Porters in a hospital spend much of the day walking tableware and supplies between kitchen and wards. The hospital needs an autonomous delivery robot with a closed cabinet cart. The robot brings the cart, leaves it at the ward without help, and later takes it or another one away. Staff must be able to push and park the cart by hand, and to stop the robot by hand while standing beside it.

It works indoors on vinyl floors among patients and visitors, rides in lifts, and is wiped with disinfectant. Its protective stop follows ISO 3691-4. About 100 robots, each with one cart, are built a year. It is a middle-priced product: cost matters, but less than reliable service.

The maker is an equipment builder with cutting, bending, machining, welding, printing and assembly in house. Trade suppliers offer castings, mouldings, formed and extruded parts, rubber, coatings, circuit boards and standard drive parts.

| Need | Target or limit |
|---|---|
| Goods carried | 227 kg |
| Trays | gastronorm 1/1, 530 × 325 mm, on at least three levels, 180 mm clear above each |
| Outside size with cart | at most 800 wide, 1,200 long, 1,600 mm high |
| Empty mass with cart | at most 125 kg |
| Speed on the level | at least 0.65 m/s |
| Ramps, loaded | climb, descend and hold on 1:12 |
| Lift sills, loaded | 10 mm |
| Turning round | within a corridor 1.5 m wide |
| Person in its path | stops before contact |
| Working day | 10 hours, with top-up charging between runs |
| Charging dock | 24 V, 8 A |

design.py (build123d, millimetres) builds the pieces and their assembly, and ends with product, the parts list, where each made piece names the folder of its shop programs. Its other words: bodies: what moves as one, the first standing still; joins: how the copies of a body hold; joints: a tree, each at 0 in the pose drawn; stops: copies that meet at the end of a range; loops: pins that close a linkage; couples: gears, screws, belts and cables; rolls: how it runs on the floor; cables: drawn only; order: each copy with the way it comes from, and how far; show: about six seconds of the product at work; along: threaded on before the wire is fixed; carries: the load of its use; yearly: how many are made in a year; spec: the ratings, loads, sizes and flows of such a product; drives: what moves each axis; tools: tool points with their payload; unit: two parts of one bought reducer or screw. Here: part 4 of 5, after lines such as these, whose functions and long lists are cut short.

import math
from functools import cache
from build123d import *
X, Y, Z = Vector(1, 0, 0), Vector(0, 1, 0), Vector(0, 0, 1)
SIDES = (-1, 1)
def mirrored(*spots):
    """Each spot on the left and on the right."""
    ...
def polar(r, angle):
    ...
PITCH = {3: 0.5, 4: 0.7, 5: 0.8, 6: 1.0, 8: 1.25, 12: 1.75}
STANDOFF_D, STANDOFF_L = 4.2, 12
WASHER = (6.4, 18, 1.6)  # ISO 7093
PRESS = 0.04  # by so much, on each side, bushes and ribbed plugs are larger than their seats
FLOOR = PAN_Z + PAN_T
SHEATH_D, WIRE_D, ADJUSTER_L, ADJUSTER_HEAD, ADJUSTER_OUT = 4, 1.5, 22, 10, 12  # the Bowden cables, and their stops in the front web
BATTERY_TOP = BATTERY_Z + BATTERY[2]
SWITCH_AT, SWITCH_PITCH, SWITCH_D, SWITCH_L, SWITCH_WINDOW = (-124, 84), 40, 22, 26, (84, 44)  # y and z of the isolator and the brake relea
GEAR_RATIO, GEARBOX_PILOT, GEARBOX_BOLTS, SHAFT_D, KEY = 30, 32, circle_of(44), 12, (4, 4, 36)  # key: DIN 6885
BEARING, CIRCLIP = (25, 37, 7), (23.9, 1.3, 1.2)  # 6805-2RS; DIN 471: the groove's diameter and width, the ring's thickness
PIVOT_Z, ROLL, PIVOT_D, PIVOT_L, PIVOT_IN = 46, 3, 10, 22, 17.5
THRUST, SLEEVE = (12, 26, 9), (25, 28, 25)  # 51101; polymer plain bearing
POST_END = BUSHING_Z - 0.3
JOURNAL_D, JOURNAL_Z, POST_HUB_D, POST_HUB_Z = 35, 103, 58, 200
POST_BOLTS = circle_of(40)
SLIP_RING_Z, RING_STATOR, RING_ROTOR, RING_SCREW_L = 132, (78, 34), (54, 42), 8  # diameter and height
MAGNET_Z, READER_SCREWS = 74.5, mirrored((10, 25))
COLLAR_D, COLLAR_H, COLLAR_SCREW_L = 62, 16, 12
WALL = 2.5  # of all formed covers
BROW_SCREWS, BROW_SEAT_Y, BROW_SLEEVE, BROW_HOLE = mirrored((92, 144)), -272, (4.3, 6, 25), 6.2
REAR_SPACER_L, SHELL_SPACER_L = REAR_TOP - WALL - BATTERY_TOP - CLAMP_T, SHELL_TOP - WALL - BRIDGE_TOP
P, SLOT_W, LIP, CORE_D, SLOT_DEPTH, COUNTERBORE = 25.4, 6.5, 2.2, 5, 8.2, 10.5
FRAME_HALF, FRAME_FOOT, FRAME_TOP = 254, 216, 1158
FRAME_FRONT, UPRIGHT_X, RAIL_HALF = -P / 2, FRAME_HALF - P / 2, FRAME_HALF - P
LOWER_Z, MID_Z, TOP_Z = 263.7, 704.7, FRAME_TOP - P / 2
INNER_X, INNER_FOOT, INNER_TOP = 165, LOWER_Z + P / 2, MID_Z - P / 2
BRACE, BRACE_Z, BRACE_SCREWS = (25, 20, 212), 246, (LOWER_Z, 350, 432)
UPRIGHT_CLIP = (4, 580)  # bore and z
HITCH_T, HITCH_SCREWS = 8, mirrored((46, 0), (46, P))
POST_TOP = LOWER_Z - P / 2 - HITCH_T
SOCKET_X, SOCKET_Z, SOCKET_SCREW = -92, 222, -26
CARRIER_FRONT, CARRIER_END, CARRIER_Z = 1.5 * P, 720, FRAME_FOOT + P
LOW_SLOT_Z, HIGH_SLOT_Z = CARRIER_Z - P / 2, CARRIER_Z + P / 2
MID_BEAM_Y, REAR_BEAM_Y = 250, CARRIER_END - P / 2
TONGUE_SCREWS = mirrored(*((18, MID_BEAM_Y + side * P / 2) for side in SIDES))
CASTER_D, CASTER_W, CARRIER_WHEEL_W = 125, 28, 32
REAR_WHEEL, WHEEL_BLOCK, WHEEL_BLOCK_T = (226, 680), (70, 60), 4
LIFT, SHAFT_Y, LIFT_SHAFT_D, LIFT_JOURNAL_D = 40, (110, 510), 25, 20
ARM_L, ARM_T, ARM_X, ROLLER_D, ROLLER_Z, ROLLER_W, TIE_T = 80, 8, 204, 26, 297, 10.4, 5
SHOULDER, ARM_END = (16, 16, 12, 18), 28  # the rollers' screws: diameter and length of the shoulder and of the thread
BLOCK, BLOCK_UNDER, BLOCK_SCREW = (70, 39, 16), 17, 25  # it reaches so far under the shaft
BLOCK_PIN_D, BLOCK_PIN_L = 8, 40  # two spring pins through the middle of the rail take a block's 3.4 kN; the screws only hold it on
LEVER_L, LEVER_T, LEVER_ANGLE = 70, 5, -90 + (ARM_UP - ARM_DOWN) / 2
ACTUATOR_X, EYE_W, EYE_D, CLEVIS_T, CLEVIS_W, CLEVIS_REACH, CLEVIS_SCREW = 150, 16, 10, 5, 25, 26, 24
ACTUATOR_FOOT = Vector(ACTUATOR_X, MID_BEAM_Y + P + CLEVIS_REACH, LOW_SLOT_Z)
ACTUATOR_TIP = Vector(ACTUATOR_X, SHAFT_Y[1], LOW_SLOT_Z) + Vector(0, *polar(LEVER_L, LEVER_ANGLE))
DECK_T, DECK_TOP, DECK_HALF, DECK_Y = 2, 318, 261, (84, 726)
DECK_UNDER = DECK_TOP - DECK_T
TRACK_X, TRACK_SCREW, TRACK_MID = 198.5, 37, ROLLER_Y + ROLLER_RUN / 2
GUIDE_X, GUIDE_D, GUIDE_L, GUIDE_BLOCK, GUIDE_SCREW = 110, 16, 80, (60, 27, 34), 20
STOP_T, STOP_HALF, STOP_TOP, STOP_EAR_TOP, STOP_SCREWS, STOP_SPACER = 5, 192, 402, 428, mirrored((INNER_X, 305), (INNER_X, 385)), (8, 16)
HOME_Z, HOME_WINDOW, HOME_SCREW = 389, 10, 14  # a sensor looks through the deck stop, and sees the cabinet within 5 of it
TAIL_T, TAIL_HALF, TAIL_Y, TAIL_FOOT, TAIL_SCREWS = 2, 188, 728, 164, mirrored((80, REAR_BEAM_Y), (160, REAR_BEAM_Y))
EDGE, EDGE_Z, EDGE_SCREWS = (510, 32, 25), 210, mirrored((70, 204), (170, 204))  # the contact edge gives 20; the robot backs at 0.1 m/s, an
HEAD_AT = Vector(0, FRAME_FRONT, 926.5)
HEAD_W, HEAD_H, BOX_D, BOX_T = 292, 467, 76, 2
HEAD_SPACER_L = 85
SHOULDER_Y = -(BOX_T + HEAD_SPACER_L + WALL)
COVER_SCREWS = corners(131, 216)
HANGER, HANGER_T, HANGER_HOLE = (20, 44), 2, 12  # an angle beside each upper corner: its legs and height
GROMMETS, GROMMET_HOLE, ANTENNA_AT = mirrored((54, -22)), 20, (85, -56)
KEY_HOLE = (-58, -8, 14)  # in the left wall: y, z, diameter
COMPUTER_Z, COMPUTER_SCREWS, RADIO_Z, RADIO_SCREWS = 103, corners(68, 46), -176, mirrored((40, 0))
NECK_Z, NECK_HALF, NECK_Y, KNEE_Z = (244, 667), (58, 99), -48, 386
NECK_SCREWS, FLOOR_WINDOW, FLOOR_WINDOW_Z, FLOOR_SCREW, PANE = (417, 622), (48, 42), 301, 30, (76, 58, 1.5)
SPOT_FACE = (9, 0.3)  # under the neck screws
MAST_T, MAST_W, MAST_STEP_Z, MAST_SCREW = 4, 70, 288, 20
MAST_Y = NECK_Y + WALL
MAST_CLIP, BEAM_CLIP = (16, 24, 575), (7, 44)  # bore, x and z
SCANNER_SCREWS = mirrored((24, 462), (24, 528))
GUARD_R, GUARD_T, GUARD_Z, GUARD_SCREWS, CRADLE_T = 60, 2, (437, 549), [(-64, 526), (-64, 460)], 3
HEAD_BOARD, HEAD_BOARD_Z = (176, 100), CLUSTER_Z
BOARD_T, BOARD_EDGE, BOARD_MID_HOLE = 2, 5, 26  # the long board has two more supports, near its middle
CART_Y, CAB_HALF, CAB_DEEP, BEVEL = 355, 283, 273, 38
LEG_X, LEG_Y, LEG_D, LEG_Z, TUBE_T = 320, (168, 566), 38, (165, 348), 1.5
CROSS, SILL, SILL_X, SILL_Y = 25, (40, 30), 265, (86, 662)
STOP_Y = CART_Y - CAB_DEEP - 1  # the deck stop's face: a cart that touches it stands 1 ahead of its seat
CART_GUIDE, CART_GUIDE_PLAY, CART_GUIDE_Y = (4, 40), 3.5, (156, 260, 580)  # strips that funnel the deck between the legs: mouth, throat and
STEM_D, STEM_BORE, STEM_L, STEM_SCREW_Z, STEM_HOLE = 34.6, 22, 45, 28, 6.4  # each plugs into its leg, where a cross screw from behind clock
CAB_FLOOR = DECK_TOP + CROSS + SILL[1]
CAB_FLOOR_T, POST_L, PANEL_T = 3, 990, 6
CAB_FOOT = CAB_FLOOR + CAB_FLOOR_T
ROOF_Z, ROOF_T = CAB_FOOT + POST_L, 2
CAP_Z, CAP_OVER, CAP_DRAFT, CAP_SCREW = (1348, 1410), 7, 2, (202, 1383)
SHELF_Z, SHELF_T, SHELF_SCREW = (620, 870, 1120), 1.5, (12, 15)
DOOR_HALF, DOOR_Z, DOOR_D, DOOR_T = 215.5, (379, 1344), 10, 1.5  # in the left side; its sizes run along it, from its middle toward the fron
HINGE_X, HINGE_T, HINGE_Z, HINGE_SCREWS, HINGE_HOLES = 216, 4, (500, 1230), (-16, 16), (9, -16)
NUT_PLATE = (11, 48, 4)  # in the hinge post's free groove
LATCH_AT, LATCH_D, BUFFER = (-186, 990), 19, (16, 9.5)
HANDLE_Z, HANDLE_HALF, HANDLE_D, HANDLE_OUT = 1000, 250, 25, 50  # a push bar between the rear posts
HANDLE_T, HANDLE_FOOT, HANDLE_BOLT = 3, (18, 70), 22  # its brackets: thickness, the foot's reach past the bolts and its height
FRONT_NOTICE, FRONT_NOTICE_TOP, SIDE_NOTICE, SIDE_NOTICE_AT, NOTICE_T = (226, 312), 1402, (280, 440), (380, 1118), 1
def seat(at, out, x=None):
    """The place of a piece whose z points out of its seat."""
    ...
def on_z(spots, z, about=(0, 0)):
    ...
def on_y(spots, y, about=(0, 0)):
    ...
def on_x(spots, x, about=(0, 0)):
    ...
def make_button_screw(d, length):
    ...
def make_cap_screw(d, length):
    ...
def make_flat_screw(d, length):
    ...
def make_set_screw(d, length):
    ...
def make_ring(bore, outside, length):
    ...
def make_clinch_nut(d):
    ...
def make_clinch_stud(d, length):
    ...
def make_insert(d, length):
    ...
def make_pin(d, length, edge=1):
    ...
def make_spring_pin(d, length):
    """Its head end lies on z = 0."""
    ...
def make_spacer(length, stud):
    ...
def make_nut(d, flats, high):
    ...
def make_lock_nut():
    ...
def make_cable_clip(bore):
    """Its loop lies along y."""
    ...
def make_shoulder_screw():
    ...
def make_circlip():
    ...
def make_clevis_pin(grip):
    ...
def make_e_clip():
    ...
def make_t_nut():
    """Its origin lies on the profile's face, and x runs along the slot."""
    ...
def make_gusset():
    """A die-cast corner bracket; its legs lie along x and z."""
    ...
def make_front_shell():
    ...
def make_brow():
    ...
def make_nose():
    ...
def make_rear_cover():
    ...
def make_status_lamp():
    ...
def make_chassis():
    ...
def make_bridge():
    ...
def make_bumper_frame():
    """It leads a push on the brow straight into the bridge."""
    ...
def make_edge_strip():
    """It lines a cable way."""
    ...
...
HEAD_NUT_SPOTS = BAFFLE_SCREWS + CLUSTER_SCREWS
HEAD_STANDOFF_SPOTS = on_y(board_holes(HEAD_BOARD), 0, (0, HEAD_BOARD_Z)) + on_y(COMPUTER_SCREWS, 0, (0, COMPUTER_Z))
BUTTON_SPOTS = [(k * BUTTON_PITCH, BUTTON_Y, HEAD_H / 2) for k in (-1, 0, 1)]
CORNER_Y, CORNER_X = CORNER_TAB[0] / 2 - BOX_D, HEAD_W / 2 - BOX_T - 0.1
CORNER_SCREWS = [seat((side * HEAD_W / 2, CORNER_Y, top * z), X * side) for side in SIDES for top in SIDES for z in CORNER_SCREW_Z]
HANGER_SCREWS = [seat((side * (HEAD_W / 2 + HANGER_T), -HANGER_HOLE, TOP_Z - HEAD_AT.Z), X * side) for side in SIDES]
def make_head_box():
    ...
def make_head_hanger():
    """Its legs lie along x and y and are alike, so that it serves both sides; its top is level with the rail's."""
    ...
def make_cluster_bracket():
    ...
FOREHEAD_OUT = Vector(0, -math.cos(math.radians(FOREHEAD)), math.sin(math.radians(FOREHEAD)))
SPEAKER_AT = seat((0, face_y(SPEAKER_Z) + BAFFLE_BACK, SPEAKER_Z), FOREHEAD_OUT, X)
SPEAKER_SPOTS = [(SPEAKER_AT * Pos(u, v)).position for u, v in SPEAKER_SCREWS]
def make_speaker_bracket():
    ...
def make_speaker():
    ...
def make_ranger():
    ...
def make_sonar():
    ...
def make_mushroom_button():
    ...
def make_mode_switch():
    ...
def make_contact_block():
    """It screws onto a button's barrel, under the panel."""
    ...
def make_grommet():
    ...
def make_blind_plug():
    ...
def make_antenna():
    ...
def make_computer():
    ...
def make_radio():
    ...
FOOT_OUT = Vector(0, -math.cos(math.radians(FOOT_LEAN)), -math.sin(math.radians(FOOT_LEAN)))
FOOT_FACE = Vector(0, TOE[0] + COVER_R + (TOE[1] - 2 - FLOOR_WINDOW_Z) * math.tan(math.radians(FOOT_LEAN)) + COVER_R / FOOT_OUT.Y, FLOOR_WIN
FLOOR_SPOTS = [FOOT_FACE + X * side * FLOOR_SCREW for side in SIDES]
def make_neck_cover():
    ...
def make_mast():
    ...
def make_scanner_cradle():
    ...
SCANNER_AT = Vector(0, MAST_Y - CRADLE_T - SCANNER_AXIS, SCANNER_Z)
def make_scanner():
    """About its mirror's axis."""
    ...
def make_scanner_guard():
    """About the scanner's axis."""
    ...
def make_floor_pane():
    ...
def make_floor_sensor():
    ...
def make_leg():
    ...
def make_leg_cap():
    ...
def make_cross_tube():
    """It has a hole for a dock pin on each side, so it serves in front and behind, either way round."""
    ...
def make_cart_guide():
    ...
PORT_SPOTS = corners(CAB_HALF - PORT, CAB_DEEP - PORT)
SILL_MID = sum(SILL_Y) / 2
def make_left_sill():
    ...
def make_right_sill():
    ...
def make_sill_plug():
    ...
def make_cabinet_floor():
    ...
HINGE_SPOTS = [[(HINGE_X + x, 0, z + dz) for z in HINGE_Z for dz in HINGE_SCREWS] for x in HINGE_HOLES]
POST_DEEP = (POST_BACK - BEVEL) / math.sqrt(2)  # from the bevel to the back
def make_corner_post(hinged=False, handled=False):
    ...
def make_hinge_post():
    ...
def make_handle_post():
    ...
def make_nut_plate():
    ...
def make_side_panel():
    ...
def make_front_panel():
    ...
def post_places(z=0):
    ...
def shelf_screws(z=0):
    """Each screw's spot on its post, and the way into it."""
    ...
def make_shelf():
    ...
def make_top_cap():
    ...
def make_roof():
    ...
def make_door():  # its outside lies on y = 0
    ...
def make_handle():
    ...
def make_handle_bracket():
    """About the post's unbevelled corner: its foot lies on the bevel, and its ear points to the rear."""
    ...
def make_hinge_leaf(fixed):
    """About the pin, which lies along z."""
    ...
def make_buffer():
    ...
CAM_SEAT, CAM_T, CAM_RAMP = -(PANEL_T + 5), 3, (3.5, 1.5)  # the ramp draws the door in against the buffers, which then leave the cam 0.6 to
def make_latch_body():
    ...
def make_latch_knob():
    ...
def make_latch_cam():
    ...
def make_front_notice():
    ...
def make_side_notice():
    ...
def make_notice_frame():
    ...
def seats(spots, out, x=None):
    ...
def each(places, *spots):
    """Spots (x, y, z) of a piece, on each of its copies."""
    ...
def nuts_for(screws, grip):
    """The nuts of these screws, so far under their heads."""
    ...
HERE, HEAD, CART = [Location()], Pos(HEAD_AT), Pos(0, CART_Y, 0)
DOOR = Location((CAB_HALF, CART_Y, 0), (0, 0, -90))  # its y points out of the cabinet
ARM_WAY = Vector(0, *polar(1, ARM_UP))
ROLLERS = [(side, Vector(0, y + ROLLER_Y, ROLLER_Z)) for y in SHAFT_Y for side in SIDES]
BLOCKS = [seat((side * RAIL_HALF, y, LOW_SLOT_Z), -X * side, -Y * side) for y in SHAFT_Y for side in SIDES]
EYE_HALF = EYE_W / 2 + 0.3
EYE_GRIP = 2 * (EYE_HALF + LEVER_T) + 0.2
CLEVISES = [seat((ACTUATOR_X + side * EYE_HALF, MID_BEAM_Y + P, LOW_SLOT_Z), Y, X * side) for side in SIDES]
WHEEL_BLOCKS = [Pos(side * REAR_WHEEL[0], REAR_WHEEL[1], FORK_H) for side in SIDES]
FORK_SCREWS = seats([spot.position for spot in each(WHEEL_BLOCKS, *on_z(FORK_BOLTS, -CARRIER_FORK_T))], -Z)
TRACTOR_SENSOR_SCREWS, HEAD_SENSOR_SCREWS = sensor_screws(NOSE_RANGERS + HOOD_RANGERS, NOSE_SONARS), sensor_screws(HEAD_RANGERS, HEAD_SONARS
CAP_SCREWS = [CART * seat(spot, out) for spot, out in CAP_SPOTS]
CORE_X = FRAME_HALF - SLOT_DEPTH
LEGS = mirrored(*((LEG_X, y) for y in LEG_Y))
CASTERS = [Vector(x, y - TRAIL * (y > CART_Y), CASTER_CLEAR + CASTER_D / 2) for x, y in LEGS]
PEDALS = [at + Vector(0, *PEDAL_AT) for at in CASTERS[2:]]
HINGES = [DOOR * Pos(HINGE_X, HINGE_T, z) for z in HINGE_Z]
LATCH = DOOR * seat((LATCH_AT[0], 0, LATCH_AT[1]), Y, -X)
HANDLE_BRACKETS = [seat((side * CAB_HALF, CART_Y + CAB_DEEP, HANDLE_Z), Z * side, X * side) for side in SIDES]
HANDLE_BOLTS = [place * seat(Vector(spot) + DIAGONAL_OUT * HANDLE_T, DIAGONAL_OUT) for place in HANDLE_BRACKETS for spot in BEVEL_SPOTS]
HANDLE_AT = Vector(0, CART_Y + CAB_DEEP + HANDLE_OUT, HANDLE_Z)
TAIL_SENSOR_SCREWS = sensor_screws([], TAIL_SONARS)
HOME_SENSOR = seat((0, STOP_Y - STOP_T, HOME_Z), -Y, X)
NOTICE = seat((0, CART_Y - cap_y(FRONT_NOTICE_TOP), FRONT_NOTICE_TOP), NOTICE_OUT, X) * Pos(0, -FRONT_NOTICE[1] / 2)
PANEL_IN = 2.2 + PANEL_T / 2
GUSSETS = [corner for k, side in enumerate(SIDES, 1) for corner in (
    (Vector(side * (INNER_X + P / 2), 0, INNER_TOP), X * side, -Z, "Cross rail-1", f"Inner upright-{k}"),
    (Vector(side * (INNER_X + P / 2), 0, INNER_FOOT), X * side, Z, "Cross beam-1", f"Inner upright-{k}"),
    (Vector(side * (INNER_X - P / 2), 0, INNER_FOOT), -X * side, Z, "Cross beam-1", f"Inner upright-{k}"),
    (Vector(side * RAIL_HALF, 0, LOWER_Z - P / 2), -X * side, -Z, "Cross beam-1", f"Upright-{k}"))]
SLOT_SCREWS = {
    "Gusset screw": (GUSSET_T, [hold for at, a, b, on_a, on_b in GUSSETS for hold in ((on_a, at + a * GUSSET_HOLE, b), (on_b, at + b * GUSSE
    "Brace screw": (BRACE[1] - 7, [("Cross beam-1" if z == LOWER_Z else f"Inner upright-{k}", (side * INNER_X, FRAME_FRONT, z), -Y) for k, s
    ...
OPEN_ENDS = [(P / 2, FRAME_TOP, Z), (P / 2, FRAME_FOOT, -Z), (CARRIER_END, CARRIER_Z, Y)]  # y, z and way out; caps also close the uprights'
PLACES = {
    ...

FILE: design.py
    "Swivel encoder ring": [Pos(0, 0, MAGNET_Z)],
    "Retainer washer": [seat((0, 0, POST_END), -Z)],
    "Retainer screw": [seat((0, 0, POST_END - WASHER[2]), -Z)],
    "Hitch plate": [Pos(0, 0, POST_TOP)],
    "Post screw": seats(on_z(POST_BOLTS, POST_TOP + HITCH_T), Z),
    "Tongue washer": seats(on_z(TONGUE_SCREWS, CARRIER_Z), Z),
    "Upright": [Pos(side * UPRIGHT_X, P / 2, FRAME_FOOT) for side in SIDES],
    "End cap": [seat((side * UPRIGHT_X, y, z), out, X) for y, z, out in OPEN_ENDS for side in SIDES],
    "Cross rail": [seat((-RAIL_HALF, 0, z), X, Y) for z in (MID_Z, TOP_Z)],
    "Cross beam": [seat((-RAIL_HALF, P / 2, LOWER_Z), X, Z), seat((-RAIL_HALF, MID_BEAM_Y, LOW_SLOT_Z), X, Z), seat((-RAIL_HALF, REAR_BEAM_Y, CARRIER_Z), X, Y)],
    "Inner upright": [Pos(side * INNER_X, 0, INNER_FOOT) for side in SIDES],
    "Carrier rail": [seat((side * UPRIGHT_X, CARRIER_FRONT, CARRIER_Z), Y, X) for side in SIDES],
    "Frame screw": [seat(spot, X * side) for side in SIDES for spot in on_x(FRAME_SCREWS, side * CORE_X)],
    "Beam screw": [seat(spot, X * side) for side in SIDES for spot in on_x(BEAM_SCREWS, side * CORE_X)],
    "Bearing block screw": [seat(spot, X * side) for side in SIDES for spot in on_x(BLOCK_SCREWS, side * CORE_X)],
    "Bearing block pin": [seat(spot, X * side, Z) for side in SIDES for spot in on_x(BLOCK_PINS, side * (RAIL_HALF - BLOCK[2] + BLOCK_PIN_L + 1))],
    "Carrier screw": seats(on_y(mirrored((UPRIGHT_X, LOW_SLOT_Z), (UPRIGHT_X, HIGH_SLOT_Z)), FRAME_FRONT + SLOT_DEPTH), -Y),
    "Gusset": [seat(at, b, a) for at, a, b, *_ in GUSSETS],
    "Brace": [Pos(side * INNER_X, FRAME_FRONT, BRACE_Z) for side in SIDES],
    "Harness socket": [Pos(SOCKET_X, 0, LOWER_Z - P / 2)],
    "Wheel block": WHEEL_BLOCKS,
    "Carrier fork": each(WHEEL_BLOCKS, (0, 0, CASTER_D / 2 - FORK_H)),
    "Carrier wheel": [seat((side * REAR_WHEEL[0], REAR_WHEEL[1], CASTER_D / 2), X) for side in SIDES],
    "Fork screw": FORK_SCREWS,
    "Fork nut": nuts_for(FORK_SCREWS, CARRIER_FORK_T + WHEEL_BLOCK_T),
    "Beam cable clip": seats([(BEAM_CLIP[1], MID_BEAM_Y, FRAME_FOOT), (-BEAM_CLIP[1], MID_BEAM_Y, FRAME_FOOT), (-BEAM_CLIP[1], REAR_BEAM_Y - 3, FRAME_FOOT - TAIL_T)], -Z, X),
    "Upright cable clip": [seat((RAIL_HALF, P, UPRIGHT_CLIP[1]), -X, Y)],
    # tail
    "Tail bracket": HERE,
    "Tail edge": [Pos(0, TAIL_Y, 0)],
    "Tail edge screw": seats(on_y(EDGE_SCREWS, TAIL_Y - TAIL_T), -Y),
    "Tail sonar": TAIL_SONARS,
    "Tail sensor screw": TAIL_SENSOR_SCREWS,
    "Tail sensor nut": nuts_for(TAIL_SENSOR_SCREWS, 1.5 + TAIL_T),
    # lift
    "Lift shaft": [seat((-LIFT_SHAFT_HALF, y, LOW_SLOT_Z), X) for y in SHAFT_Y],
    "Lift arm": [seat((side * (ARM_X + ARM_T / 2) - ARM_T / 2, y, LOW_SLOT_Z), X, ARM_WAY) for y in SHAFT_Y for side in SIDES],
    "Lift lever": [seat((ACTUATOR_X + side * (EYE_HALF + LEVER_T / 2) - LEVER_T / 2, SHAFT_Y[1], LOW_SLOT_Z), X, (0, *polar(1, LEVER_ANGLE))) for side in SIDES],
    "Bearing block": BLOCKS,
    "Lift bush": each(BLOCKS, (0, 0, BLOCK[2] - BUSH[2])),
    "Roller screw": [seat(at + X * side * (ARM_X - SHOULDER[1]), -X * side) for side, at in ROLLERS],
    "Roller nut": [seat(at + X * side * (ARM_X + ARM_T), X * side) for side, at in ROLLERS],
    "Lift roller": [seat(at + X * side * (ARM_X - 0.3), -X * side) for side, at in ROLLERS],
    "Tie bar": [seat(at + X * (side * (ARM_X - SHOULDER[1] + 0.1 + TIE_T / 2) - TIE_T / 2), X, Y) for side, at in ROLLERS[:2]],
    "Clevis half": CLEVISES,
    "Lift actuator": [seat(ACTUATOR_FOOT, ACTUATOR_TIP - ACTUATOR_FOOT, X)],
    "Lift actuator rod": [seat(ACTUATOR_TIP, ACTUATOR_TIP - ACTUATOR_FOOT, X)],
    "Clevis pin": [seat(at - X * (EYE_GRIP - 0.2) / 2, -X) for at in (ACTUATOR_FOOT, ACTUATOR_TIP)],
    "Clevis clip": [seat(at + X * (EYE_GRIP + 0.25) / 2, X, Z) for at in (ACTUATOR_FOOT, ACTUATOR_TIP)],
    "Deck": [Pos(0, 0, DECK_TOP)],
    "Roller track": [seat((side * TRACK_X, y + TRACK_MID, ROLLER_Z), X, Y) for y in SHAFT_Y for side in SIDES],
    "Track screw": seats(on_z(TRACK_SCREWS, DECK_TOP), Z),
    "Guide pin": [Pos(x, y, DECK_UNDER - GUIDE_L) for x, y in GUIDE_SPOTS],
    "Guide pin screw": seats(on_z(GUIDE_SPOTS, DECK_TOP), Z),
    "Guide block": [Pos(x, y, HIGH_SLOT_Z) for x, y in GUIDE_SPOTS],
    "Guide block washer": [seat(Vector(spot) + out * GUIDE_BLOCK[1], out) for _, spot, out in SLOT_SCREWS["Guide block screw"][1]],
    "Deck stop": [Pos(0, STOP_Y, 0)],
    "Stop spacer": seats(on_y(STOP_SCREWS, P / 2), Y),
    "Cart sensor": [Pos(*CART_SENSOR_AT, DECK_UNDER)],
    "Cart sensor screw": seats(on_z(CART_SENSOR_SCREWS, DECK_TOP, CART_SENSOR_AT), Z),
    "Home sensor": [HOME_SENSOR],
    "Home sensor screw": each([HOME_SENSOR], *on_z(mirrored((HOME_SCREW, 0)), 6)),
    "Dock pin": seats(on_z(DOCK_SPOTS, DECK_TOP), Z),
    "Dock pin screw": seats(on_z(DOCK_SPOTS, DECK_UNDER), -Z),
    # neck and head
    "Mast cable clip": seats(on_y(mirrored(MAST_CLIP[1:]), MAST_Y + MAST_T), Y, X),
    "Neck screw": seats([(0, NECK_Y + SPOT_FACE[1], z) for z in NECK_SCREWS], -Y),
    "Floor sensor": [seat(FOOT_FACE - FOOT_OUT * WALL, FOOT_OUT, X)],
    "Floor pane": [seat(FOOT_FACE, FOOT_OUT, X)],
    "Floor sensor screw": seats([spot + FOOT_OUT * PANE[2] for spot in FLOOR_SPOTS], FOOT_OUT),
    "Laser scanner": [Pos(SCANNER_AT)],
    "Scanner screw": seats(on_y(SCANNER_SCREWS, MAST_Y + MAST_T), Y),
    "Scanner guard": [Pos(0, SCANNER_AT.Y, 0)],
    "Guard screw": [seat(spot, X * side) for side in SIDES for spot in on_x(GUARD_SCREWS, side * GUARD_R)],
    **dict.fromkeys(("Head box", "Head cover", "Cluster bracket", "Speaker bracket"), [HEAD]),
    **{name: [HEAD * place for place in places] for name, places in {
        "Head nut": seats(on_y(HEAD_NUT_SPOTS, 0), Y),
        "Head stud": seats(on_y(COVER_SCREWS, 0), -Y),
        "Corner screw": CORNER_SCREWS,
        "Corner nut": nuts_for(CORNER_SCREWS, HEAD_W / 2 - CORNER_X + BOX_T),
        "Head hanger": [Location((side * HEAD_W / 2, 0, TOP_Z - HEAD_AT.Z), (0, 0, 45 * side - 135)) for side in SIDES],
        "Hanger side screw": HANGER_SCREWS,
        "Hanger nut": nuts_for(HANGER_SCREWS, HANGER_T + BOX_T),
        "Head standoff": seats(HEAD_STANDOFF_SPOTS, -Y),
        "Head spacer": seats(on_y(COVER_SCREWS, -BOX_T), -Y),
        "Head cover screw": seats(on_y(COVER_SCREWS, SHOULDER_Y), -Y),
        "Head bracket screw": seats(on_y(HEAD_NUT_SPOTS, -2 * BOX_T), -Y),
        "Head board": [seat((0, -STANDOFF_L, HEAD_BOARD_Z), -Y, X)],
        "Computer": [seat((0, -STANDOFF_L, COMPUTER_Z), -Y, X)],
        "Head board screw": seats([(x, -STANDOFF_L - BOARD_T, z) for x, _, z in HEAD_STANDOFF_SPOTS], -Y),
        "Radio": [seat((0, -BOX_T, RADIO_Z), -Y, X)],
        "Radio screw": seats(on_y(RADIO_SCREWS, -BOX_T - 1.5, (0, RADIO_Z)), -Y),
        "Radio nut": seats(on_y(RADIO_SCREWS, 0, (0, RADIO_Z)), Y),
        "Antenna": [Pos(*ANTENNA_AT, -HEAD_H / 2)],
        "Grommet": seats(on_z(GROMMETS, -HEAD_H / 2), Z),
        "Blind plug": [seat((-HEAD_W / 2, *KEY_HOLE[:2]), -X)],
        "Head ranger": HEAD_RANGERS,
        "Head sonar": HEAD_SONARS,
        "Head sensor screw": HEAD_SENSOR_SCREWS,
        "Head sensor nut": nuts_for(HEAD_SENSOR_SCREWS, 1.5 + BOX_T),
        "Speaker": [SPEAKER_AT],
        "Speaker nut": seats([spot - FOREHEAD_OUT * BOX_T for spot in SPEAKER_SPOTS], -FOREHEAD_OUT),
        "Speaker screw": seats([spot + FOREHEAD_OUT * 2 for spot in SPEAKER_SPOTS], FOREHEAD_OUT),
        "Start button": [Pos(BUTTON_SPOTS[0])],
        "Mode switch": [Pos(BUTTON_SPOTS[1])],
        "Emergency stop button": [Pos(BUTTON_SPOTS[2])],
        "Contact block": [Pos(x, y, z - BOX_T) for x, y, z in BUTTON_SPOTS]}.items()},
    # cart
    "Cross tube": [Pos(0, y, DECK_TOP + CROSS / 2) for y in LEG_Y],
    "Cart guide": [seat((0, 0, DECK_TOP - CART_GUIDE[1] / 2), Z * side, X * side) for side in SIDES],
    "Right sill": [Pos(-SILL_X, SILL_MID, CAB_FLOOR - SILL[1] / 2)],
    "Left sill": [Pos(SILL_X, SILL_MID, CAB_FLOOR - SILL[1] / 2)],
    "Sill plug": [seat((side * SILL_X, y, CAB_FLOOR - SILL[1] / 2), Y * way, X) for way, y in zip(SIDES, SILL_Y) for side in SIDES],
    "Leg": [Pos(x, y, LEG_Z[0]) for x, y in LEGS],
    "Leg cap": [Pos(x, y, LEG_Z[1]) for x, y in LEGS],
    "Leg fork": [Pos(at) for at in CASTERS[:2]],
    "Leg wheel": seats(CASTERS[:2], X),
    "Caster stem": [Pos(x, y, LEG_Z[0]) for x, y in LEGS[2:]],
    "Caster fork": [Pos(at) for at in CASTERS[2:]],
    "Caster wheel": seats(CASTERS[2:], X),
    "Caster pedal": [Pos(at) for at in PEDALS],
    "Caster screw": seats([(x, y + LEG_D / 2, LEG_Z[0] + STEM_SCREW_Z) for x, y in LEGS], Y),
    "Cabinet floor": [Pos(0, CART_Y, CAB_FLOOR)],
    "Handle post": [CART * place for place in post_places(CAB_FOOT)[:2]],
    "Corner post": [CART * post_places(CAB_FOOT)[2]],
    "Hinge post": [CART * post_places(CAB_FOOT)[3]],
    "Cabinet bolt": seats(on_z(PORT_SPOTS, CAB_FLOOR - TUBE_T, (0, CART_Y)), -Z),
    "Side panel": [seat((PANEL_IN - CAB_HALF, CART_Y, CAB_FOOT), X, Y)],
    "Front panel": [seat((0, CART_Y - CAB_DEEP + PANEL_IN, CAB_FOOT), -Y, X)],
    "Rear panel": [seat((0, CART_Y + CAB_DEEP - PANEL_IN, CAB_FOOT), -Y, X)],
    "Shelf": [Pos(0, CART_Y, z) for z in SHELF_Z],
    "Shelf screw": [CART * seat(spot - way * SHELF_T, -way) for z in SHELF_Z for spot, way in shelf_screws(z)],
    "Roof": [Pos(0, CART_Y, ROOF_Z)],
    "Roof screw": seats(on_z(PORT_SPOTS, ROOF_Z + ROOF_T, (0, CART_Y)), Z),
    "Top cap": [Pos(0, CART_Y, CAP_Z[0])],
    "Cap screw": CAP_SCREWS,
    "Roof nut": nuts_for(CAP_SCREWS, WALL + ROOF_T),
    **{name: [DOOR * place for place in places] for name, places in {
        "Door buffer": [seat((LATCH_AT[0], -DOOR_D, z - 14), Y) for z in SHELF_Z],
        "Nut plate": [seat((HINGE_X + HINGE_HOLES[0], -2 - NUT_PLATE[2], z), Y, -X) for z in HINGE_Z],
        "Door": [Pos(0, 0, sum(DOOR_Z) / 2)],
        "Door nut": seats([(x, -DOOR_T, z) for x, _, z in HINGE_SPOTS[1]], -Y),
        **{name: seats([(x, HINGE_T, z) for x, _, z in spots], Y) for name, spots in zip(("Hinge screw", "Door screw"), HINGE_SPOTS)}}.items()},
    "Handle": [Pos(HANDLE_AT)],
    "Handle screw": [seat(HANDLE_AT + X * side * (HANDLE_HALF + HANDLE_T), X * side) for side in SIDES],
    "Handle bracket": HANDLE_BRACKETS,
    "Handle bolt": HANDLE_BOLTS,
    "Handle washer": nuts_for(HANDLE_BOLTS, HANDLE_T + POST_DEEP),
    "Handle nut": nuts_for(HANDLE_BOLTS, HANDLE_T + POST_DEEP + WASHER[2]),
    **dict.fromkeys(("Hinge fixed leaf", "Hinge door leaf"), HINGES),
    **dict.fromkeys(("Latch body", "Latch knob"), [LATCH]),
    "Latch nut": each([LATCH], (0, 0, -DOOR_T - 5)),
    "Latch cam": each([LATCH], (0, 0, CAM_SEAT - CAM_T)),
    "Latch screw": [LATCH * seat((0, 0, CAM_SEAT - CAM_T), -Z)],
    "Front notice": [NOTICE],
    "Notice frame": each([NOTICE], (0, 0, NOTICE_T)),
    "Side notice": [seat((PANEL_IN - PANEL_T / 2 - CAB_HALF, *SIDE_NOTICE_AT), -X, -Y)],
}


def placed(name, shape):
    return [place * shape for place in PLACES[name]]


if __name__ == "__main__":
    assembly = Compound(children=[
        *placed("Chassis", make_chassis()),  # Chassis
        *placed("Bridge", make_bridge()),  # Bridge
        *placed("Front shell", make_front_shell()),  # Front shell
        *placed("Rear cover", make_rear_cover()),  # Rear cover
        *placed("Nose", make_nose()),  # Nose
        *placed("Brow", make_brow()),  # Brow
        *placed("Status lamp", make_status_lamp()),  # Status lamp
        *placed("Chassis standoff", make_ring(3, STANDOFF_D, STANDOFF_L)),  # Chassis standoff
        *placed("Bridge screw", make_button_screw(5, 10)),  # Bridge screw
        *placed("Bridge nut", make_clinch_nut(6)),  # Bridge nut
        *placed("Bridge foot nut", make_clinch_nut(5)),  # Bridge foot nut
        *placed("Bridge top nut", make_clinch_nut(4)),  # Bridge top nut
        *placed("Edge strip", make_edge_strip()),  # Edge strip
        *placed("Adjuster nut", make_clinch_nut(6)),  # Adjuster nut
        *placed("Adjuster lock nut", make_nut(6, 10, 3)),  # Adjuster lock nut
        *placed("Cable adjuster", make_cable_adjuster()),  # Cable adjuster
        *placed("Ring stud", make_clinch_stud(4, 16)),  # Ring stud
        *placed("Bumper frame", make_bumper_frame()),  # Bumper frame
        *placed("Bumper screw", make_button_screw(5, 10)),  # Bumper screw
        *placed("Bumper nut", make_clinch_nut(5)),  # Bumper nut
        *placed("Gearbox", make_gearbox()),  # Gearbox
        *placed("Gearbox output", make_gearbox_output()),  # Gearbox output
        *placed("Gearbox input", make_gearbox_input()),  # Gearbox input
        *placed("Motor stator", make_motor_stator()),  # Motor stator
        *placed("Motor rotor", make_motor_rotor()),  # Motor rotor
        *placed("Motor brake", make_motor_brake()),  # Motor brake
        *placed("Motor encoder", make_motor_encoder()),  # Motor encoder
        *placed("Spindle", make_spindle()),  # Spindle
        *placed("Spindle screw", make_flat_screw(5, 20)),  # Spindle screw
        *placed("Wheel bearing inner ring", make_ring(BEARING[0], 28.8, BEARING[2])),  # Wheel bearing inner ring
        *placed("Wheel bearing outer ring", make_ring(28.85, *BEARING[1:])),  # Wheel bearing outer ring
        *placed("Wheel circlip", make_circlip()),  # Wheel circlip
        *placed("Wheel disc", make_wheel_disc()),  # Wheel disc
        *placed("Tread", make_tread()),  # Tread
        *placed("Hub cap", make_hub_cap()),  # Hub cap
        *placed("Hub screw", make_button_screw(4, 12)),  # Hub screw
        *placed("Shaft key", make_key()),  # Shaft key
        *placed("Axle washer", make_ring(5.3, 18, 1.2)),  # Axle washer
        *placed("Axle screw", make_button_screw(5, 12)),  # Axle screw
        *placed("Lower support", make_lower_support()),  # Lower support
        *placed("Lower support screw", make_button_screw(6, 16)),  # Lower support screw
        *placed("Pivot pin", make_pin(PIVOT_D, PIVOT_L)),  # Pivot pin
        *placed("Bushing", make_bushing()),  # Bushing
        *placed("Thrust bearing", make_ring(THRUST[0] + 0.05, THRUST[1] - 0.05, THRUST[2])),  # Thrust bearing
        *placed("Sleeve bearing", make_ring(SLEEVE[0], SLEEVE[1] + 2 * PRESS, SLEEVE[2])),  # Sleeve bearing
        *placed("Swivel encoder", make_swivel_reader()),  # Swivel encoder
        *placed("Swivel encoder screw", make_button_screw(3, 6)),  # Swivel encoder screw
        *placed("Upper support", make_upper_support()),  # Upper support
        *placed("Upper support washer", make_ring(*WASHER)),  # Upper support washer
        *placed("Upper support screw", make_cap_screw(6, 30)),  # Upper support screw
        *placed("Drive board", make_drive_board()),  # Drive board
        *placed("Sensor board", make_sensor_board()),  # Sensor board
        *placed("Tractor board screw", make_button_screw(3, 6)),  # Tractor board screw
        *placed("Sensor rail", make_sensor_rail()),  # Sensor rail
        *placed("Controller cover", make_controller_cover()),  # Controller cover

        *placed("Cover grommet", make_grommet()),  # Cover grommet
        *placed("Bracket screw", make_button_screw(4, 6)),  # Bracket screw
        *placed("Charging contact", make_charging_contact()),  # Charging contact
        *placed("Contact screw", make_button_screw(4, 8)),  # Contact screw
        *placed("Battery mat", make_battery_mat()),  # Battery mat
        *placed("Battery", make_battery()),  # Battery
        *placed("Battery clamp", make_battery_clamp()),  # Battery clamp
        *placed("Clamp stud", make_pin(4, 12, 0)),  # Clamp stud
        *placed("Clamp spacer", make_spacer(BATTERY_TOP - FLOOR, 6)),  # Clamp spacer
        *placed("Clamp screw", make_button_screw(4, 12)),  # Clamp screw
        *placed("Rear spacer", make_spacer(REAR_SPACER_L, 0)),  # Rear spacer
        *placed("Shell spacer", make_spacer(SHELL_SPACER_L, 6)),  # Shell spacer
        *placed("Shell screw", make_button_screw(4, 12)),  # Shell screw
        *placed("Main fuse", make_fuse_holder()),  # Main fuse
        *placed("Fuse screw", make_button_screw(4, 8)),  # Fuse screw
        *placed("Charging diode", make_charging_diode()),  # Charging diode
        *placed("Diode screw", make_button_screw(4, 8)),  # Diode screw
        *placed("Isolator", make_isolator()),  # Isolator
        *placed("Brake release", make_brake_release()),  # Brake release
        *placed("Release knob", make_release_knob()),  # Release knob
        *placed("Switch nut", make_nut(SWITCH_D, 27, 4)),  # Switch nut
        *placed("Nose insert", make_insert(4, 6)),  # Nose insert
        *placed("Nose screw", make_button_screw(4, 8)),  # Nose screw
        *placed("Brow sleeve", make_ring(*BROW_SLEEVE)),  # Brow sleeve
        *placed("Brow screw", make_button_screw(4, 35)),  # Brow screw
        *placed("Brow nut", make_clinch_nut(4)),  # Brow nut
        *placed("Tractor ranger", make_ranger()),  # Tractor ranger
        *placed("Tractor sonar", make_sonar()),  # Tractor sonar
        *placed("Tractor sensor screw", make_button_screw(3, 5)),  # Tractor sensor screw
        *placed("Tractor sensor nut", make_clinch_nut(3)),  # Tractor sensor nut
        *placed("Post", make_post()),  # Post
        *placed("Collar", make_collar()),  # Collar
        *placed("Collar screw", make_set_screw(4, COLLAR_SCREW_L)),  # Collar screw
        *placed("Slip ring rotor", make_slip_ring_rotor()),  # Slip ring rotor
        *placed("Slip ring stator", make_slip_ring_stator()),  # Slip ring stator
        *placed("Slip ring screw", make_set_screw(4, RING_SCREW_L)),  # Slip ring screw
        *placed("Swivel encoder ring", make_ring(SLEEVE[0], JOURNAL_D - 1, 5.5)),  # Swivel encoder ring
        *placed("Retainer washer", make_ring(*WASHER)),  # Retainer washer
        *placed("Retainer screw", make_button_screw(6, 12)),  # Retainer screw
        *placed("Hitch plate", make_hitch_plate()),  # Hitch plate
        *placed("Post screw", make_flat_screw(8, 20)),  # Post screw
        *placed("Tongue washer", make_ring(*WASHER)),  # Tongue washer
        *placed("Tongue screw", make_button_screw(6, 16)),  # Tongue screw
        *placed("Upright", make_upright()),  # Upright
        *placed("End cap", make_end_cap()),  # End cap
        *placed("Cross rail", make_cross_rail()),  # Cross rail
        *placed("Cross beam", make_cross_beam()),  # Cross beam
        *placed("Inner upright", make_inner_upright()),  # Inner upright
        *placed("Carrier rail", make_carrier_rail()),  # Carrier rail
        *placed("Frame screw", make_cap_screw(6, 30)),  # Frame screw
        *placed("Beam screw", make_cap_screw(6, 30)),  # Beam screw
        *placed("Carrier screw", make_cap_screw(6, 55)),  # Carrier screw
        *placed("T-nut", make_t_nut()),  # T-nut
        *placed("Gusset", make_gusset()),  # Gusset
        *placed("Gusset screw", make_button_screw(6, 10)),  # Gusset screw
        *placed("Brace", make_brace()),  # Brace
        *placed("Brace screw", make_cap_screw(6, 20)),  # Brace screw
        *placed("Hitch screw", make_cap_screw(6, 14)),  # Hitch screw
        *placed("Harness socket", make_harness_socket()),  # Harness socket
        *placed("Socket screw", make_button_screw(6, 10)),  # Socket screw
        *placed("Wheel block", make_wheel_block()),  # Wheel block
        *placed("Wheel block screw", make_button_screw(6, 10)),  # Wheel block screw
        *placed("Carrier fork", make_rigid_fork()),  # Carrier fork
        *placed("Carrier wheel", make_caster_wheel(CARRIER_WHEEL_W, CARRIER_FORK_T)),  # Carrier wheel
        *placed("Fork screw", make_button_screw(6, 16)),  # Fork screw
        *placed("Fork nut", make_lock_nut()),  # Fork nut
        *placed("Beam cable clip", make_cable_clip(BEAM_CLIP[0])),  # Beam cable clip
        *placed("Upright cable clip", make_cable_clip(UPRIGHT_CLIP[0])),  # Upright cable clip
        *placed("Tail bracket", make_tail_bracket()),  # Tail bracket
        *placed("Tail screw", make_button_screw(6, 8)),  # Tail screw
        *placed("Tail edge", make_tail_edge()),  # Tail edge
        *placed("Tail edge screw", make_button_screw(4, 8)),  # Tail edge screw
        *placed("Tail sonar", make_sonar()),  # Tail sonar
        *placed("Tail sensor screw", make_button_screw(3, 5)),  # Tail sensor screw
        *placed("Tail sensor nut", make_clinch_nut(3)),  # Tail sensor nut
        *placed("Lift shaft", make_lift_shaft()),  # Lift shaft
        *placed("Lift arm", make_lift_arm()),  # Lift arm
        *placed("Lift lever", make_lift_lever()),  # Lift lever
        *placed("Bearing block", make_bearing_block()),  # Bearing block
        *placed("Lift bush", make_ring(BUSH[0], BUSH[1] + 2 * PRESS, BUSH[2])),  # Lift bush
        *placed("Bearing block screw", make_cap_screw(6, 30)),  # Bearing block screw
        *placed("Bearing block pin", make_spring_pin(BLOCK_PIN_D, BLOCK_PIN_L)),  # Bearing block pin
        *placed("Roller screw", make_shoulder_screw()),  # Roller screw
        *placed("Roller nut", make_nut(SHOULDER[2], 18, 6)),  # Roller nut
        *placed("Lift roller", make_lift_roller()),  # Lift roller
        *placed("Tie bar", make_tie_bar()),  # Tie bar
        *placed("Clevis half", make_clevis_half()),  # Clevis half
        *placed("Clevis screw", make_button_screw(6, 12)),  # Clevis screw
        *placed("Lift actuator", make_actuator()),  # Lift actuator
        *placed("Lift actuator rod", make_actuator_rod()),  # Lift actuator rod
        *placed("Clevis pin", make_clevis_pin(EYE_GRIP)),  # Clevis pin
        *placed("Clevis clip", make_e_clip()),  # Clevis clip
        *placed("Deck", make_deck()),  # Deck
        *placed("Roller track", make_roller_track()),  # Roller track
        *placed("Track screw", make_button_screw(5, 10)),  # Track screw
        *placed("Guide pin", make_guide_pin()),  # Guide pin
        *placed("Guide pin screw", make_button_screw(8, 16)),  # Guide pin screw
        *placed("Guide block", make_guide_block()),  # Guide block
        *placed("Guide block washer", make_ring(*WASHER)),  # Guide block washer
        *placed("Guide block screw", make_cap_screw(6, 35)),  # Guide block screw
        *placed("Deck stop", make_deck_stop()),  # Deck stop
        *placed("Stop spacer", make_stop_spacer()),  # Stop spacer
        *placed("Deck stop screw", make_flat_screw(6, 75)),  # Deck stop screw
        *placed("Dock pin", make_dock_pin()),  # Dock pin
        *placed("Dock pin screw", make_button_screw(5, 8)),  # Dock pin screw
        *placed("Cart sensor", make_cart_sensor()),  # Cart sensor
        *placed("Cart sensor screw", make_button_screw(3, 8)),  # Cart sensor screw
        *placed("Home sensor", make_home_sensor()),  # Home sensor
        *placed("Home sensor screw", make_button_screw(3, 10)),  # Home sensor screw
        *placed("Mast", make_mast()),  # Mast
        *placed("Mast screw", make_button_screw(6, 10)),  # Mast screw
        *placed("Mast cable clip", make_cable_clip(MAST_CLIP[0])),  # Mast cable clip
        *placed("Neck cover", make_neck_cover()),  # Neck cover
        *placed("Neck screw", make_button_screw(4, 8)),  # Neck screw
        *placed("Floor sensor", make_floor_sensor()),  # Floor sensor
        *placed("Floor pane", make_floor_pane()),  # Floor pane
        *placed("Floor sensor screw", make_button_screw(3, 8)),  # Floor sensor screw
        *placed("Scanner cradle", make_scanner_cradle()),  # Scanner cradle
        *placed("Laser scanner", make_scanner()),  # Laser scanner
        *placed("Scanner screw", make_button_screw(5, 16)),  # Scanner screw
        *placed("Scanner guard", make_scanner_guard()),  # Scanner guard
        *placed("Guard screw", make_button_screw(3, 5)),  # Guard screw
        *placed("Head box", make_head_box()),  # Head box
        *placed("Head screw", make_button_screw(6, 8)),  # Head screw
        *placed("Head nut", make_clinch_nut(4)),  # Head nut
        *placed("Head stud", make_pin(4, 12, 0)),  # Head stud
        *placed("Corner nut", make_clinch_nut(3)),  # Corner nut
        *placed("Corner screw", make_button_screw(3, 6)),  # Corner screw
        *placed("Head hanger", make_head_hanger()),  # Head hanger
        *placed("Hanger screw", make_button_screw(6, 8)),  # Hanger screw
        *placed("Hanger side screw", make_button_screw(6, 8)),  # Hanger side screw
        *placed("Hanger nut", make_clinch_nut(6)),  # Hanger nut
        *placed("Head standoff", make_ring(3, STANDOFF_D, STANDOFF_L)),  # Head standoff
        *placed("Head spacer", make_spacer(HEAD_SPACER_L, 0)),  # Head spacer
        *placed("Head cover", make_head_cover()),  # Head cover
        *placed("Head cover screw", make_button_screw(4, 12)),  # Head cover screw
        *placed("Cluster bracket", make_cluster_bracket()),  # Cluster bracket
        *placed("Head ranger", make_ranger()),  # Head ranger
        *placed("Head sonar", make_sonar()),  # Head sonar
        *placed("Head sensor screw", make_button_screw(3, 5)),  # Head sensor screw
        *placed("Head sensor nut", make_clinch_nut(3)),  # Head sensor nut
        *placed("Speaker bracket", make_speaker_bracket()),  # Speaker bracket
        *placed("Head bracket screw", make_button_screw(4, 8)),  # Head bracket screw
        *placed("Head board", make_head_board()),  # Head board
        *placed("Computer", make_computer()),  # Computer
        *placed("Head board screw", make_button_screw(3, 6)),  # Head board screw
        *placed("Radio", make_radio()),  # Radio
        *placed("Radio screw", make_button_screw(3, 5)),  # Radio screw
        *placed("Radio nut", make_clinch_nut(3)),  # Radio nut
        *placed("Antenna", make_antenna()),  # Antenna
        *placed("Grommet", make_grommet()),  # Grommet
        *placed("Blind plug", make_blind_plug()),  # Blind plug
        *placed("Speaker", make_speaker()),  # Speaker
        *placed("Speaker nut", make_clinch_nut(4)),  # Speaker nut
        *placed("Speaker screw", make_button_screw(4, 8)),  # Speaker screw
        *placed("Start button", make_mushroom_button()),  # Start button
        *placed("Mode switch", make_mode_switch()),  # Mode switch
        *placed("Emergency stop button", make_mushroom_button()),  # Emergency stop button
        *placed("Contact block", make_contact_block()),  # Contact block
        *placed("Cross tube", make_cross_tube()),  # Cross tube
        *placed("Cart guide", make_cart_guide()),  # Cart guide
        *placed("Right sill", make_right_sill()),  # Right sill
        *placed("Left sill", make_left_sill()),  # Left sill
        *placed("Sill plug", make_sill_plug()),  # Sill plug
        *placed("Leg", make_leg()),  # Leg
        *placed("Leg cap", make_leg_cap()),  # Leg cap
        *placed("Leg fork", make_leg_fork()),  # Leg fork
        *placed("Leg wheel", make_caster_wheel()),  # Leg wheel
        *placed("Caster stem", make_caster_stem()),  # Caster stem
        *placed("Caster fork", make_caster_fork()),  # Caster fork
        *placed("Caster wheel", make_caster_wheel()),  # Caster wheel
        *placed("Caster pedal", make_caster_pedal()),  # Caster pedal
        *placed("Caster screw", make_button_screw(6, 10)),  # Caster screw
        *placed("Cabinet floor", make_cabinet_floor()),  # Cabinet floor
        *placed("Hinge post", make_hinge_post()),  # Hinge post
        *placed("Corner post", make_corner_post()),  # Corner post
        *placed("Handle post", make_handle_post()),  # Handle post
        *placed("Cabinet bolt", make_cap_screw(6, 25)),  # Cabinet bolt
        *placed("Side panel", make_side_panel()),  # Side panel
        *placed("Front panel", make_front_panel()),  # Front panel
        *placed("Rear panel", make_front_panel()),  # Rear panel
        *placed("Shelf", make_shelf()),  # Shelf
        *placed("Shelf screw", make_button_screw(4, 8)),  # Shelf screw
        *placed("Door buffer", make_buffer()),  # Door buffer
        *placed("Roof", make_roof()),  # Roof
        *placed("Roof nut", make_clinch_nut(4)),  # Roof nut
        *placed("Roof screw", make_button_screw(6, 16)),  # Roof screw
        *placed("Top cap", make_top_cap()),  # Top cap
        *placed("Cap screw", make_button_screw(4, 8)),  # Cap screw
        *placed("Door", make_door()),  # Door
        *placed("Door nut", make_clinch_nut(4)),  # Door nut
        *placed("Handle", make_handle()),  # Handle
        *placed("Handle washer", make_ring(*WASHER)),  # Handle washer
        *placed("Handle screw", make_button_screw(8, 16)),  # Handle screw
        *placed("Handle bracket", make_handle_bracket()),  # Handle bracket
        *placed("Handle bolt", make_button_screw(6, 25)),  # Handle bolt
        *placed("Handle nut", make_lock_nut()),  # Handle nut
        *placed("Hinge fixed leaf", make_hinge_leaf(True)),  # Hinge fixed leaf
        *placed("Hinge door leaf", make_hinge_leaf(False)),  # Hinge door leaf
        *placed("Nut plate", make_nut_plate()),  # Nut plate
        *placed("Hinge screw", make_flat_screw(4, 10)),  # Hinge screw
        *placed("Door screw", make_flat_screw(4, 8)),  # Door screw
        *placed("Latch body", make_latch_body()),  # Latch body
        *placed("Latch knob", make_latch_knob()),  # Latch knob
        *placed("Latch nut", make_nut(LATCH_D, 24, 5)),  # Latch nut
        *placed("Latch cam", make_latch_cam()),  # Latch cam
        *placed("Latch screw", make_button_screw(5, 10)),  # Latch screw
        *placed("Front notice", make_front_notice()),  # Front notice
        *placed("Notice frame", make_notice_frame()),  # Notice frame
        *placed("Side notice", make_side_notice()),  # Side notice
    ])

# ---------------------------------------------------------------- the product

SHEET, PLATE, PROFILE, STEEL, STAINLESS = "aluminium 5052-H32", "aluminium 6061-T6", "aluminium 6063-T6", "mild steel S235", "stainless steel 304"
BEIGE, BEIGE_PAINT, TAUPE, TAUPE_PAINT, SILVER = "#cfb394 plastic", "#cfb394 paint", "#b89f8c plastic", "#b89f8c paint", "anodised aluminium"
GEARMOTOR = f"brushless motor 24 V 210 W 4000 rpm 0.5 N m with planetary gearbox {GEAR_RATIO}:1, lip seal, spring-applied brake 0.5 N m 24 V 6 W with hand release, and 500-line encoder, 52 mm, with a keyed shaft 12 x 48"
ACTUATOR = "self-locking screw linear actuator 24 V 3.5 A, 3500 N, 50 mm stroke, with adjustable limit switches and potentiometer"
RIGID_CASTOR, LEG_CASTOR = "rigid castor 125 x 32, 200 kg, ball bearing", "rigid castor 125 mm, 100 kg, with a plug stem for tube 38 x 1.5"
SWIVEL_CASTOR = "swivel castor 125 mm, 100 kg, with a plug stem for tube 38 x 1.5, and a pedal that brakes the wheel and locks the swivel straight"
SLIP_RING = "sealed through-bore slip ring 35 x 78, IP54, 2 x 10 A and 4 x 2 A"
RELEASE_UNIT = "quarter-turn brake release with detent, two Bowden cables and a signal contact"
RANGER_UNIT, SONAR_UNIT = "infrared range sensor 5 V 30 mA, 10 to 80 cm", "twin ultrasonic sonar sensor 5 V 15 mA"
HINGE, LATCH_UNIT = "butt hinge 50 mm", "quarter-turn latch with wing knob and detent"


def made(folder, material, finish, **more):
    return {"folder": folder, "material": material, "finish": finish, **more}


def bought(name, finish, material, grams, threads=()):
    return {"bought": name, "finish": finish, "material": material, "grams": grams, **({"threads": threads} if threads else {})}


def thread(d, start, along, length, male=False, pitch=None):
    return {"male": male, "d": d, "pitch": pitch or PITCH[d], "from": Vector(start), "to": Vector(start) + along * length}


def spacer_threads(length, stud):
    return [thread(4, (0, 0, length), -Z, 12), thread(4, (0, 0, 0), -Z, stud, male=True) if stud else thread(4, (0, 0, 0), Z, 12)]


def stem_thread(foot):
    return [thread(6, (0, STEM_D / 2, foot + STEM_SCREW_Z), -Y, (STEM_D - STEM_BORE) / 2)]


BARREL = [thread(22, (0, 0, 0), -Z, 16, male=True, pitch=1)]
SWITCH_THREAD = [thread(SWITCH_D, (0, 0, 0), -Z, 12, male=True, pitch=1)]
PIECES = {
    "Chassis": made("chassis", SHEET, "black paint"),
    "Bridge": made("bridge", SHEET, "aluminium"),
    "Front shell": made("front_shell", "ABS", BEIGE),
    "Rear cover": made("rear_cover", "ABS", BEIGE),
    "Nose": made("nose", "PA12", BEIGE_PAINT),
    "Brow": made("brow", "foam", "#56677a plastic"),
    "Status lamp": bought("status lamp, LED bar 5 V 20 mA with lens", "#c9c9bd plastic", "PC", 3),
    "Chassis standoff": {"bought": "STANDOFF M3x12"},
    "Bridge screw": {"bought": "ISO7380 M5x10"},
    "Bridge nut": {"bought": "CLINCH M6"},
    "Bridge foot nut": {"bought": "CLINCH M5"},
    "Bridge top nut": {"bought": "CLINCH M4"},
    "Edge strip": bought("edge protection strip for 3 mm sheet, 115 long", "black rubber", "rubber", 2),
    "Adjuster nut": {"bought": "CLINCH M6"},
    "Adjuster lock nut": {"bought": "ISO4035 M6"},
    "Cable adjuster": bought("Bowden cable adjuster M6, 32 long", "brass", "brass", 7, [thread(6, (0, 0, 0), -Z, ADJUSTER_L, male=True)]),
    "Ring stud": bought("self-clinching stud with head, M4 x 16", "zinc steel", "steel", 2),
    "Bumper frame": made("bumper_frame", SHEET, "black paint"),
    "Bumper screw": {"bought": "ISO7380 M5x10"},
    "Bumper nut": {"bought": "CLINCH M5"},
    "Gearbox": bought(GEARMOTOR, "steel", "steel", 480, [thread(5, (x, y, 0), -Z, 13) for x, y in GEARBOX_BOLTS]),
    "Gearbox output": bought(GEARMOTOR, "steel", "steel", 150, [thread(5, (0, 0, SHAFT_END), -Z, 14)]),
    "Gearbox input": bought(GEARMOTOR, "steel", "steel", 80),
    "Motor stator": bought(GEARMOTOR, "black paint", "steel", 620),
    "Motor rotor": bought(GEARMOTOR, "steel", "steel", 260),
    "Motor brake": bought(GEARMOTOR, "zinc steel", "steel", 220),
    "Motor encoder": bought(GEARMOTOR, "black plastic", "PC", 25),
    "Spindle": made("spindle", "steel C45", "blackened steel"),
    "Spindle screw": {"bought": "ISO10642 M5x20"},
    "Wheel bearing inner ring": {"bought": "BEARING 6805"},
    "Wheel bearing outer ring": {"bought": "BEARING 6805"},
    "Wheel circlip": bought("circlip DIN 471 25 x 1.2", "blackened steel", "spring steel", 2) | {"flexible": True},
    "Wheel disc": made("wheel_disc", PLATE, "aluminium"),
    "Tread": made("tread", "TPU", "#4a2a22 plastic"),
    "Hub cap": made("hub_cap", "steel C45", "blackened steel"),
    "Hub screw": {"bought": "ISO7380 M4x12"},
    "Shaft key": bought("parallel key DIN 6885 B 4 x 4 x 36", "steel", "steel", 4),
    "Axle washer": bought("wide washer 5.3 x 18 x 1.2", "zinc steel", "steel", 2),
    "Axle screw": {"bought": "ISO7380 M5x12"},
    "Lower support": made("lower_support", PLATE, "aluminium"),
    "Lower support screw": {"bought": "ISO7380 M6x16"},
    "Pivot pin": {"bought": "ISO2338 10x22"},
    "Bushing": made("bushing", "brass C360", "brass"),
    "Thrust bearing": bought("thrust ball bearing 51101, 12 x 26 x 9", "steel", "steel", 22),
    "Sleeve bearing": bought("polymer sleeve bearing 25 x 28 x 25", "#3b3b3b plastic", "acetal (POM)", 5),
    "Swivel encoder": bought("read head of an absolute magnetic ring encoder, 5 V", "black plastic", "PC", 6),
    "Swivel encoder screw": {"bought": "ISO7380 M3x6"},
    "Upper support": made("upper_support", "acetal (POM)", "white plastic"),
    "Upper support washer": bought("wide washer ISO 7093 M6", "zinc steel", "steel", 3),
    "Upper support screw": {"bought": "ISO4762 M6x30"},
    "Drive board": made("drive_board", "FR4", "green"),
    "Sensor board": made("sensor_board", "FR4", "green"),
    "Tractor board screw": {"bought": "ISO7380 M3x6"},
    "Sensor rail": made("sensor_rail", SHEET, "black paint"),
    "Controller cover": made("controller_cover", SHEET, "black paint"),
    "Cover grommet": bought("cable grommet 20 x 15", "black rubber", "rubber", 2),
    "Bracket screw": {"bought": "ISO7380 M4x6"},
    "Charging contact": bought("sprung charging contact 24 V 10 A in its insulating block", "black plastic", "PA6", 25),
    "Contact screw": {"bought": "ISO7380 M4x8"},
    "Battery mat": made("battery_mat", "foam", "black rubber"),
    "Battery": bought("sealed lead-acid battery 12 V 22 Ah", "#2c2e31 plastic", "ABS", 6300),
    "Battery clamp": made("battery_clamp", SHEET, "aluminium"),
    "Clamp stud": {"bought": "STUD M4x12"},
    "Clamp spacer": bought("hexagon spacer M4 x 85 with stud", "zinc steel", "steel", 27, spacer_threads(BATTERY_TOP - FLOOR, 6)),
    "Clamp screw": {"bought": "ISO7380 M4x12"},
    "Rear spacer": bought("hexagon spacer M4 x 60", "aluminium", "aluminium", 6, spacer_threads(REAR_SPACER_L, 0)),
    "Shell spacer": bought("hexagon spacer M4 x 50 with stud", "aluminium", "aluminium", 6, spacer_threads(SHELL_SPACER_L, 6)),
    "Shell screw": {"bought": "ISO7380 M4x12"},
    "Main fuse": bought("fuse 30 A 32 V in a bolt-down holder", "black plastic", "PA6", 40),
    "Fuse screw": {"bought": "ISO7380 M4x8"},
    "Charging diode": bought("Schottky diode module SOT-227, two diodes of 60 A 100 V in series, insulated base", "black plastic", "PA6", 30),
    "Diode screw": {"bought": "ISO7380 M4x8"},
    "Isolator": bought("push-on, push-off isolator switch, two poles, 32 V 40 A", "#b3261e plastic", "PA6", 65, SWITCH_THREAD),
    "Brake release": bought(RELEASE_UNIT, "chrome", "zinc", 110, SWITCH_THREAD),
    "Release knob": bought(RELEASE_UNIT, "#e0b81c plastic", "PA6", 12),
    "Switch nut": bought("panel nut M22 x 1", "zinc steel", "steel", 8, [thread(SWITCH_D, (0, 0, 0), Z, 4, pitch=1)]),
    "Nose insert": {"bought": "INSERT M4x6"},
    "Nose screw": {"bought": "ISO7380 M4x8"},
    "Brow sleeve": bought("spacer sleeve 4.3 x 6 x 25", "brass", "brass", 3),
    "Brow screw": {"bought": "ISO7380 M4x35", "finish": "blackened steel"},
    "Brow nut": {"bought": "CLINCH M4"},
    "Tractor ranger": bought(RANGER_UNIT, "black plastic", "ABS", 4),
    "Tractor sonar": bought(SONAR_UNIT, "aluminium", "aluminium", 9),
    "Tractor sensor screw": {"bought": "ISO7380 M3x5", "finish": "blackened steel"},
    "Tractor sensor nut": {"bought": "CLINCH M3"},
    "Post": made("post", "alloy steel 42CrMo4", "blackened steel"),
    "Collar": made("collar", "acetal (POM)", "white plastic"),
    "Collar screw": {"bought": "ISO4026 M4x12"},
    "Slip ring rotor": bought(SLIP_RING, "black plastic", "aluminium", 130, [thread(4, spot, toward_axis(spot), (RING_ROTOR[0] - JOURNAL_D) / 2) for spot in RING_SCREWS]),
    "Slip ring stator": bought(SLIP_RING, SILVER, "aluminium", 210),
    "Slip ring screw": {"bought": "ISO4026 M4x8"},
    "Swivel encoder ring": bought("magnet ring of an absolute encoder, 25 x 34", "blackened steel", "steel", 16),
    "Retainer washer": bought("wide washer ISO 7093 M6", "zinc steel", "steel", 3),
    "Retainer screw": {"bought": "ISO7380 M6x12"},
    "Hitch plate": made("hitch_plate", "structural steel S355", "black paint"),
    "Post screw": {"bought": "ISO10642 M8x20"},
    "Tongue washer": bought("wide washer ISO 7093 M6", "zinc steel", "steel", 3),
    "Tongue screw": {"bought": "ISO7380 M6x16"},
    "Upright": made("upright", PROFILE, SILVER),
    "End cap": bought("ribbed profile end cap 25.4 x 50.8", "black plastic", "PA6", 3),
    "Cross rail": made("cross_rail", PROFILE, SILVER),
    "Cross beam": made("cross_beam", PROFILE, SILVER),
    "Inner upright": made("inner_upright", PROFILE, SILVER),
    "Carrier rail": made("carrier_rail", PROFILE, SILVER),
    "Frame screw": {"bought": "ISO4762 M6x30"},
    "Beam screw": {"bought": "ISO4762 M6x30"},
    "Carrier screw": {"bought": "ISO4762 M6x55"},
    "T-nut": bought("T-nut M6 with spring ball, for 6.5 slots", "zinc steel", "steel", 5, [thread(6, (0, 0, -LIP), -Z, 4.5)]),
    "Gusset": bought("die-cast corner gusset 25 x 25", SILVER, "aluminium", 9),
    "Gusset screw": {"bought": "ISO7380 M6x10"},
    "Brace": made("brace", PLATE, "black paint"),
    "Brace screw": {"bought": "ISO4762 M6x20", "finish": "blackened steel"},
    "Hitch screw": {"bought": "ISO4762 M6x14"},
    "Harness socket": bought("round harness socket, 7 poles, 24 V 10 A, with foot", "black plastic", "PA6", 45),
    "Socket screw": {"bought": "ISO7380 M6x10"},
    "Wheel block": made("wheel_block", PROFILE, SILVER),
    "Wheel block screw": {"bought": "ISO7380 M6x10"},
    "Carrier fork": bought(RIGID_CASTOR, "zinc steel", "steel", 580),
    "Carrier wheel": bought(RIGID_CASTOR, "#34343a plastic", "TPU", 380),
    "Fork screw": {"bought": "ISO7380 M6x16"},
    "Fork nut": {"bought": "ISO7040 M6"},
    "Beam cable clip": bought("self-adhesive cable clip 7", "black plastic", "PA6", 1),
    "Upright cable clip": bought("self-adhesive cable clip 4", "black plastic", "PA6", 1),
    "Tail bracket": made("tail_bracket", SHEET, "black paint"),
    "Tail screw": {"bought": "ISO7380 M6x8"},
    "Tail edge": bought("safety contact edge 25 x 32 x 510 on its rail, two opening contacts 24 V 0.5 A", "black rubber", "aluminium", 340, [thread(4, spot, Y, 8) for spot in on_y(EDGE_SCREWS, 0)]),
    "Tail edge screw": {"bought": "ISO7380 M4x8"},
    "Tail sonar": bought(SONAR_UNIT, "aluminium", "aluminium", 9),
    "Tail sensor screw": {"bought": "ISO7380 M3x5", "finish": "blackened steel"},
    "Tail sensor nut": {"bought": "CLINCH M3"},
    "Lift shaft": made("lift_shaft", "structural steel S355", "zinc steel"),
    "Lift arm": made("lift_arm", "structural steel S355", "zinc steel"),
    "Lift lever": made("lift_lever", STEEL, "zinc steel"),
    "Bearing block": made("bearing_block", PLATE, "aluminium"),
    "Lift bush": bought("wrapped plain bearing 20 x 23 x 15, PTFE lined", "bronze", "bronze", 11),
    "Bearing block screw": {"bought": "ISO4762 M6x30"},
    "Bearing block pin": bought("slotted spring pin ISO 8752 8 x 40", "blackened steel", "spring steel", 9),
    "Roller screw": bought("shoulder screw 16 x 16, M12", "blackened steel", "steel", 72, [thread(SHOULDER[2], (0, 0, -SHOULDER[1]), -Z, SHOULDER[3], male=True)]),
    "Roller nut": {"bought": "ISO4035 M12"},
    "Lift roller": made("lift_roller", "phosphor bronze", "bronze"),
    "Tie bar": made("tie_bar", STEEL, "zinc steel"),
    "Clevis half": made("clevis_half", STEEL, "zinc steel"),
    "Clevis screw": {"bought": "ISO7380 M6x12"},
    "Lift actuator": bought(ACTUATOR, "#3a4046 paint", "aluminium", 1250),
    "Lift actuator rod": bought(ACTUATOR, "stainless steel", "stainless steel", 250),
    "Clevis pin": bought("clevis pin 10 x 31 with groove", "zinc steel", "steel", 22),
    "Clevis clip": {"bought": "DIN6799 8"},
    "Deck": made("deck", STAINLESS, "stainless steel"),
    "Roller track": made("roller_track", STEEL, "zinc steel"),
    "Track screw": {"bought": "ISO7380 M5x10"},
    "Guide pin": made("guide_pin", "stainless steel 303", "stainless steel"),
    "Guide pin screw": {"bought": "ISO7380 M8x16"},
    "Guide block": made("guide_block", "acetal (POM)", "black plastic"),
    "Guide block washer": bought("wide washer ISO 7093 M6", "zinc steel", "steel", 3),
    "Guide block screw": {"bought": "ISO4762 M6x35"},
    "Deck stop": made("deck_stop", SHEET, "black paint"),
    "Stop spacer": made("stop_spacer", PROFILE, "black paint"),
    "Deck stop screw": {"bought": "ISO10642 M6x75", "finish": "blackened steel"},
    "Dock pin": made("dock_pin", "stainless steel 303", "stainless steel"),
    "Dock pin screw": {"bought": "ISO7380 M5x8"},
    "Cart sensor": bought("flat inductive proximity switch 24 V 10 mA, flush, 3 mm range", "#3a4046 plastic", "PA6", 20, [thread(3, spot, -Z, 8) for spot in on_z(CART_SENSOR_SCREWS, 0)]),
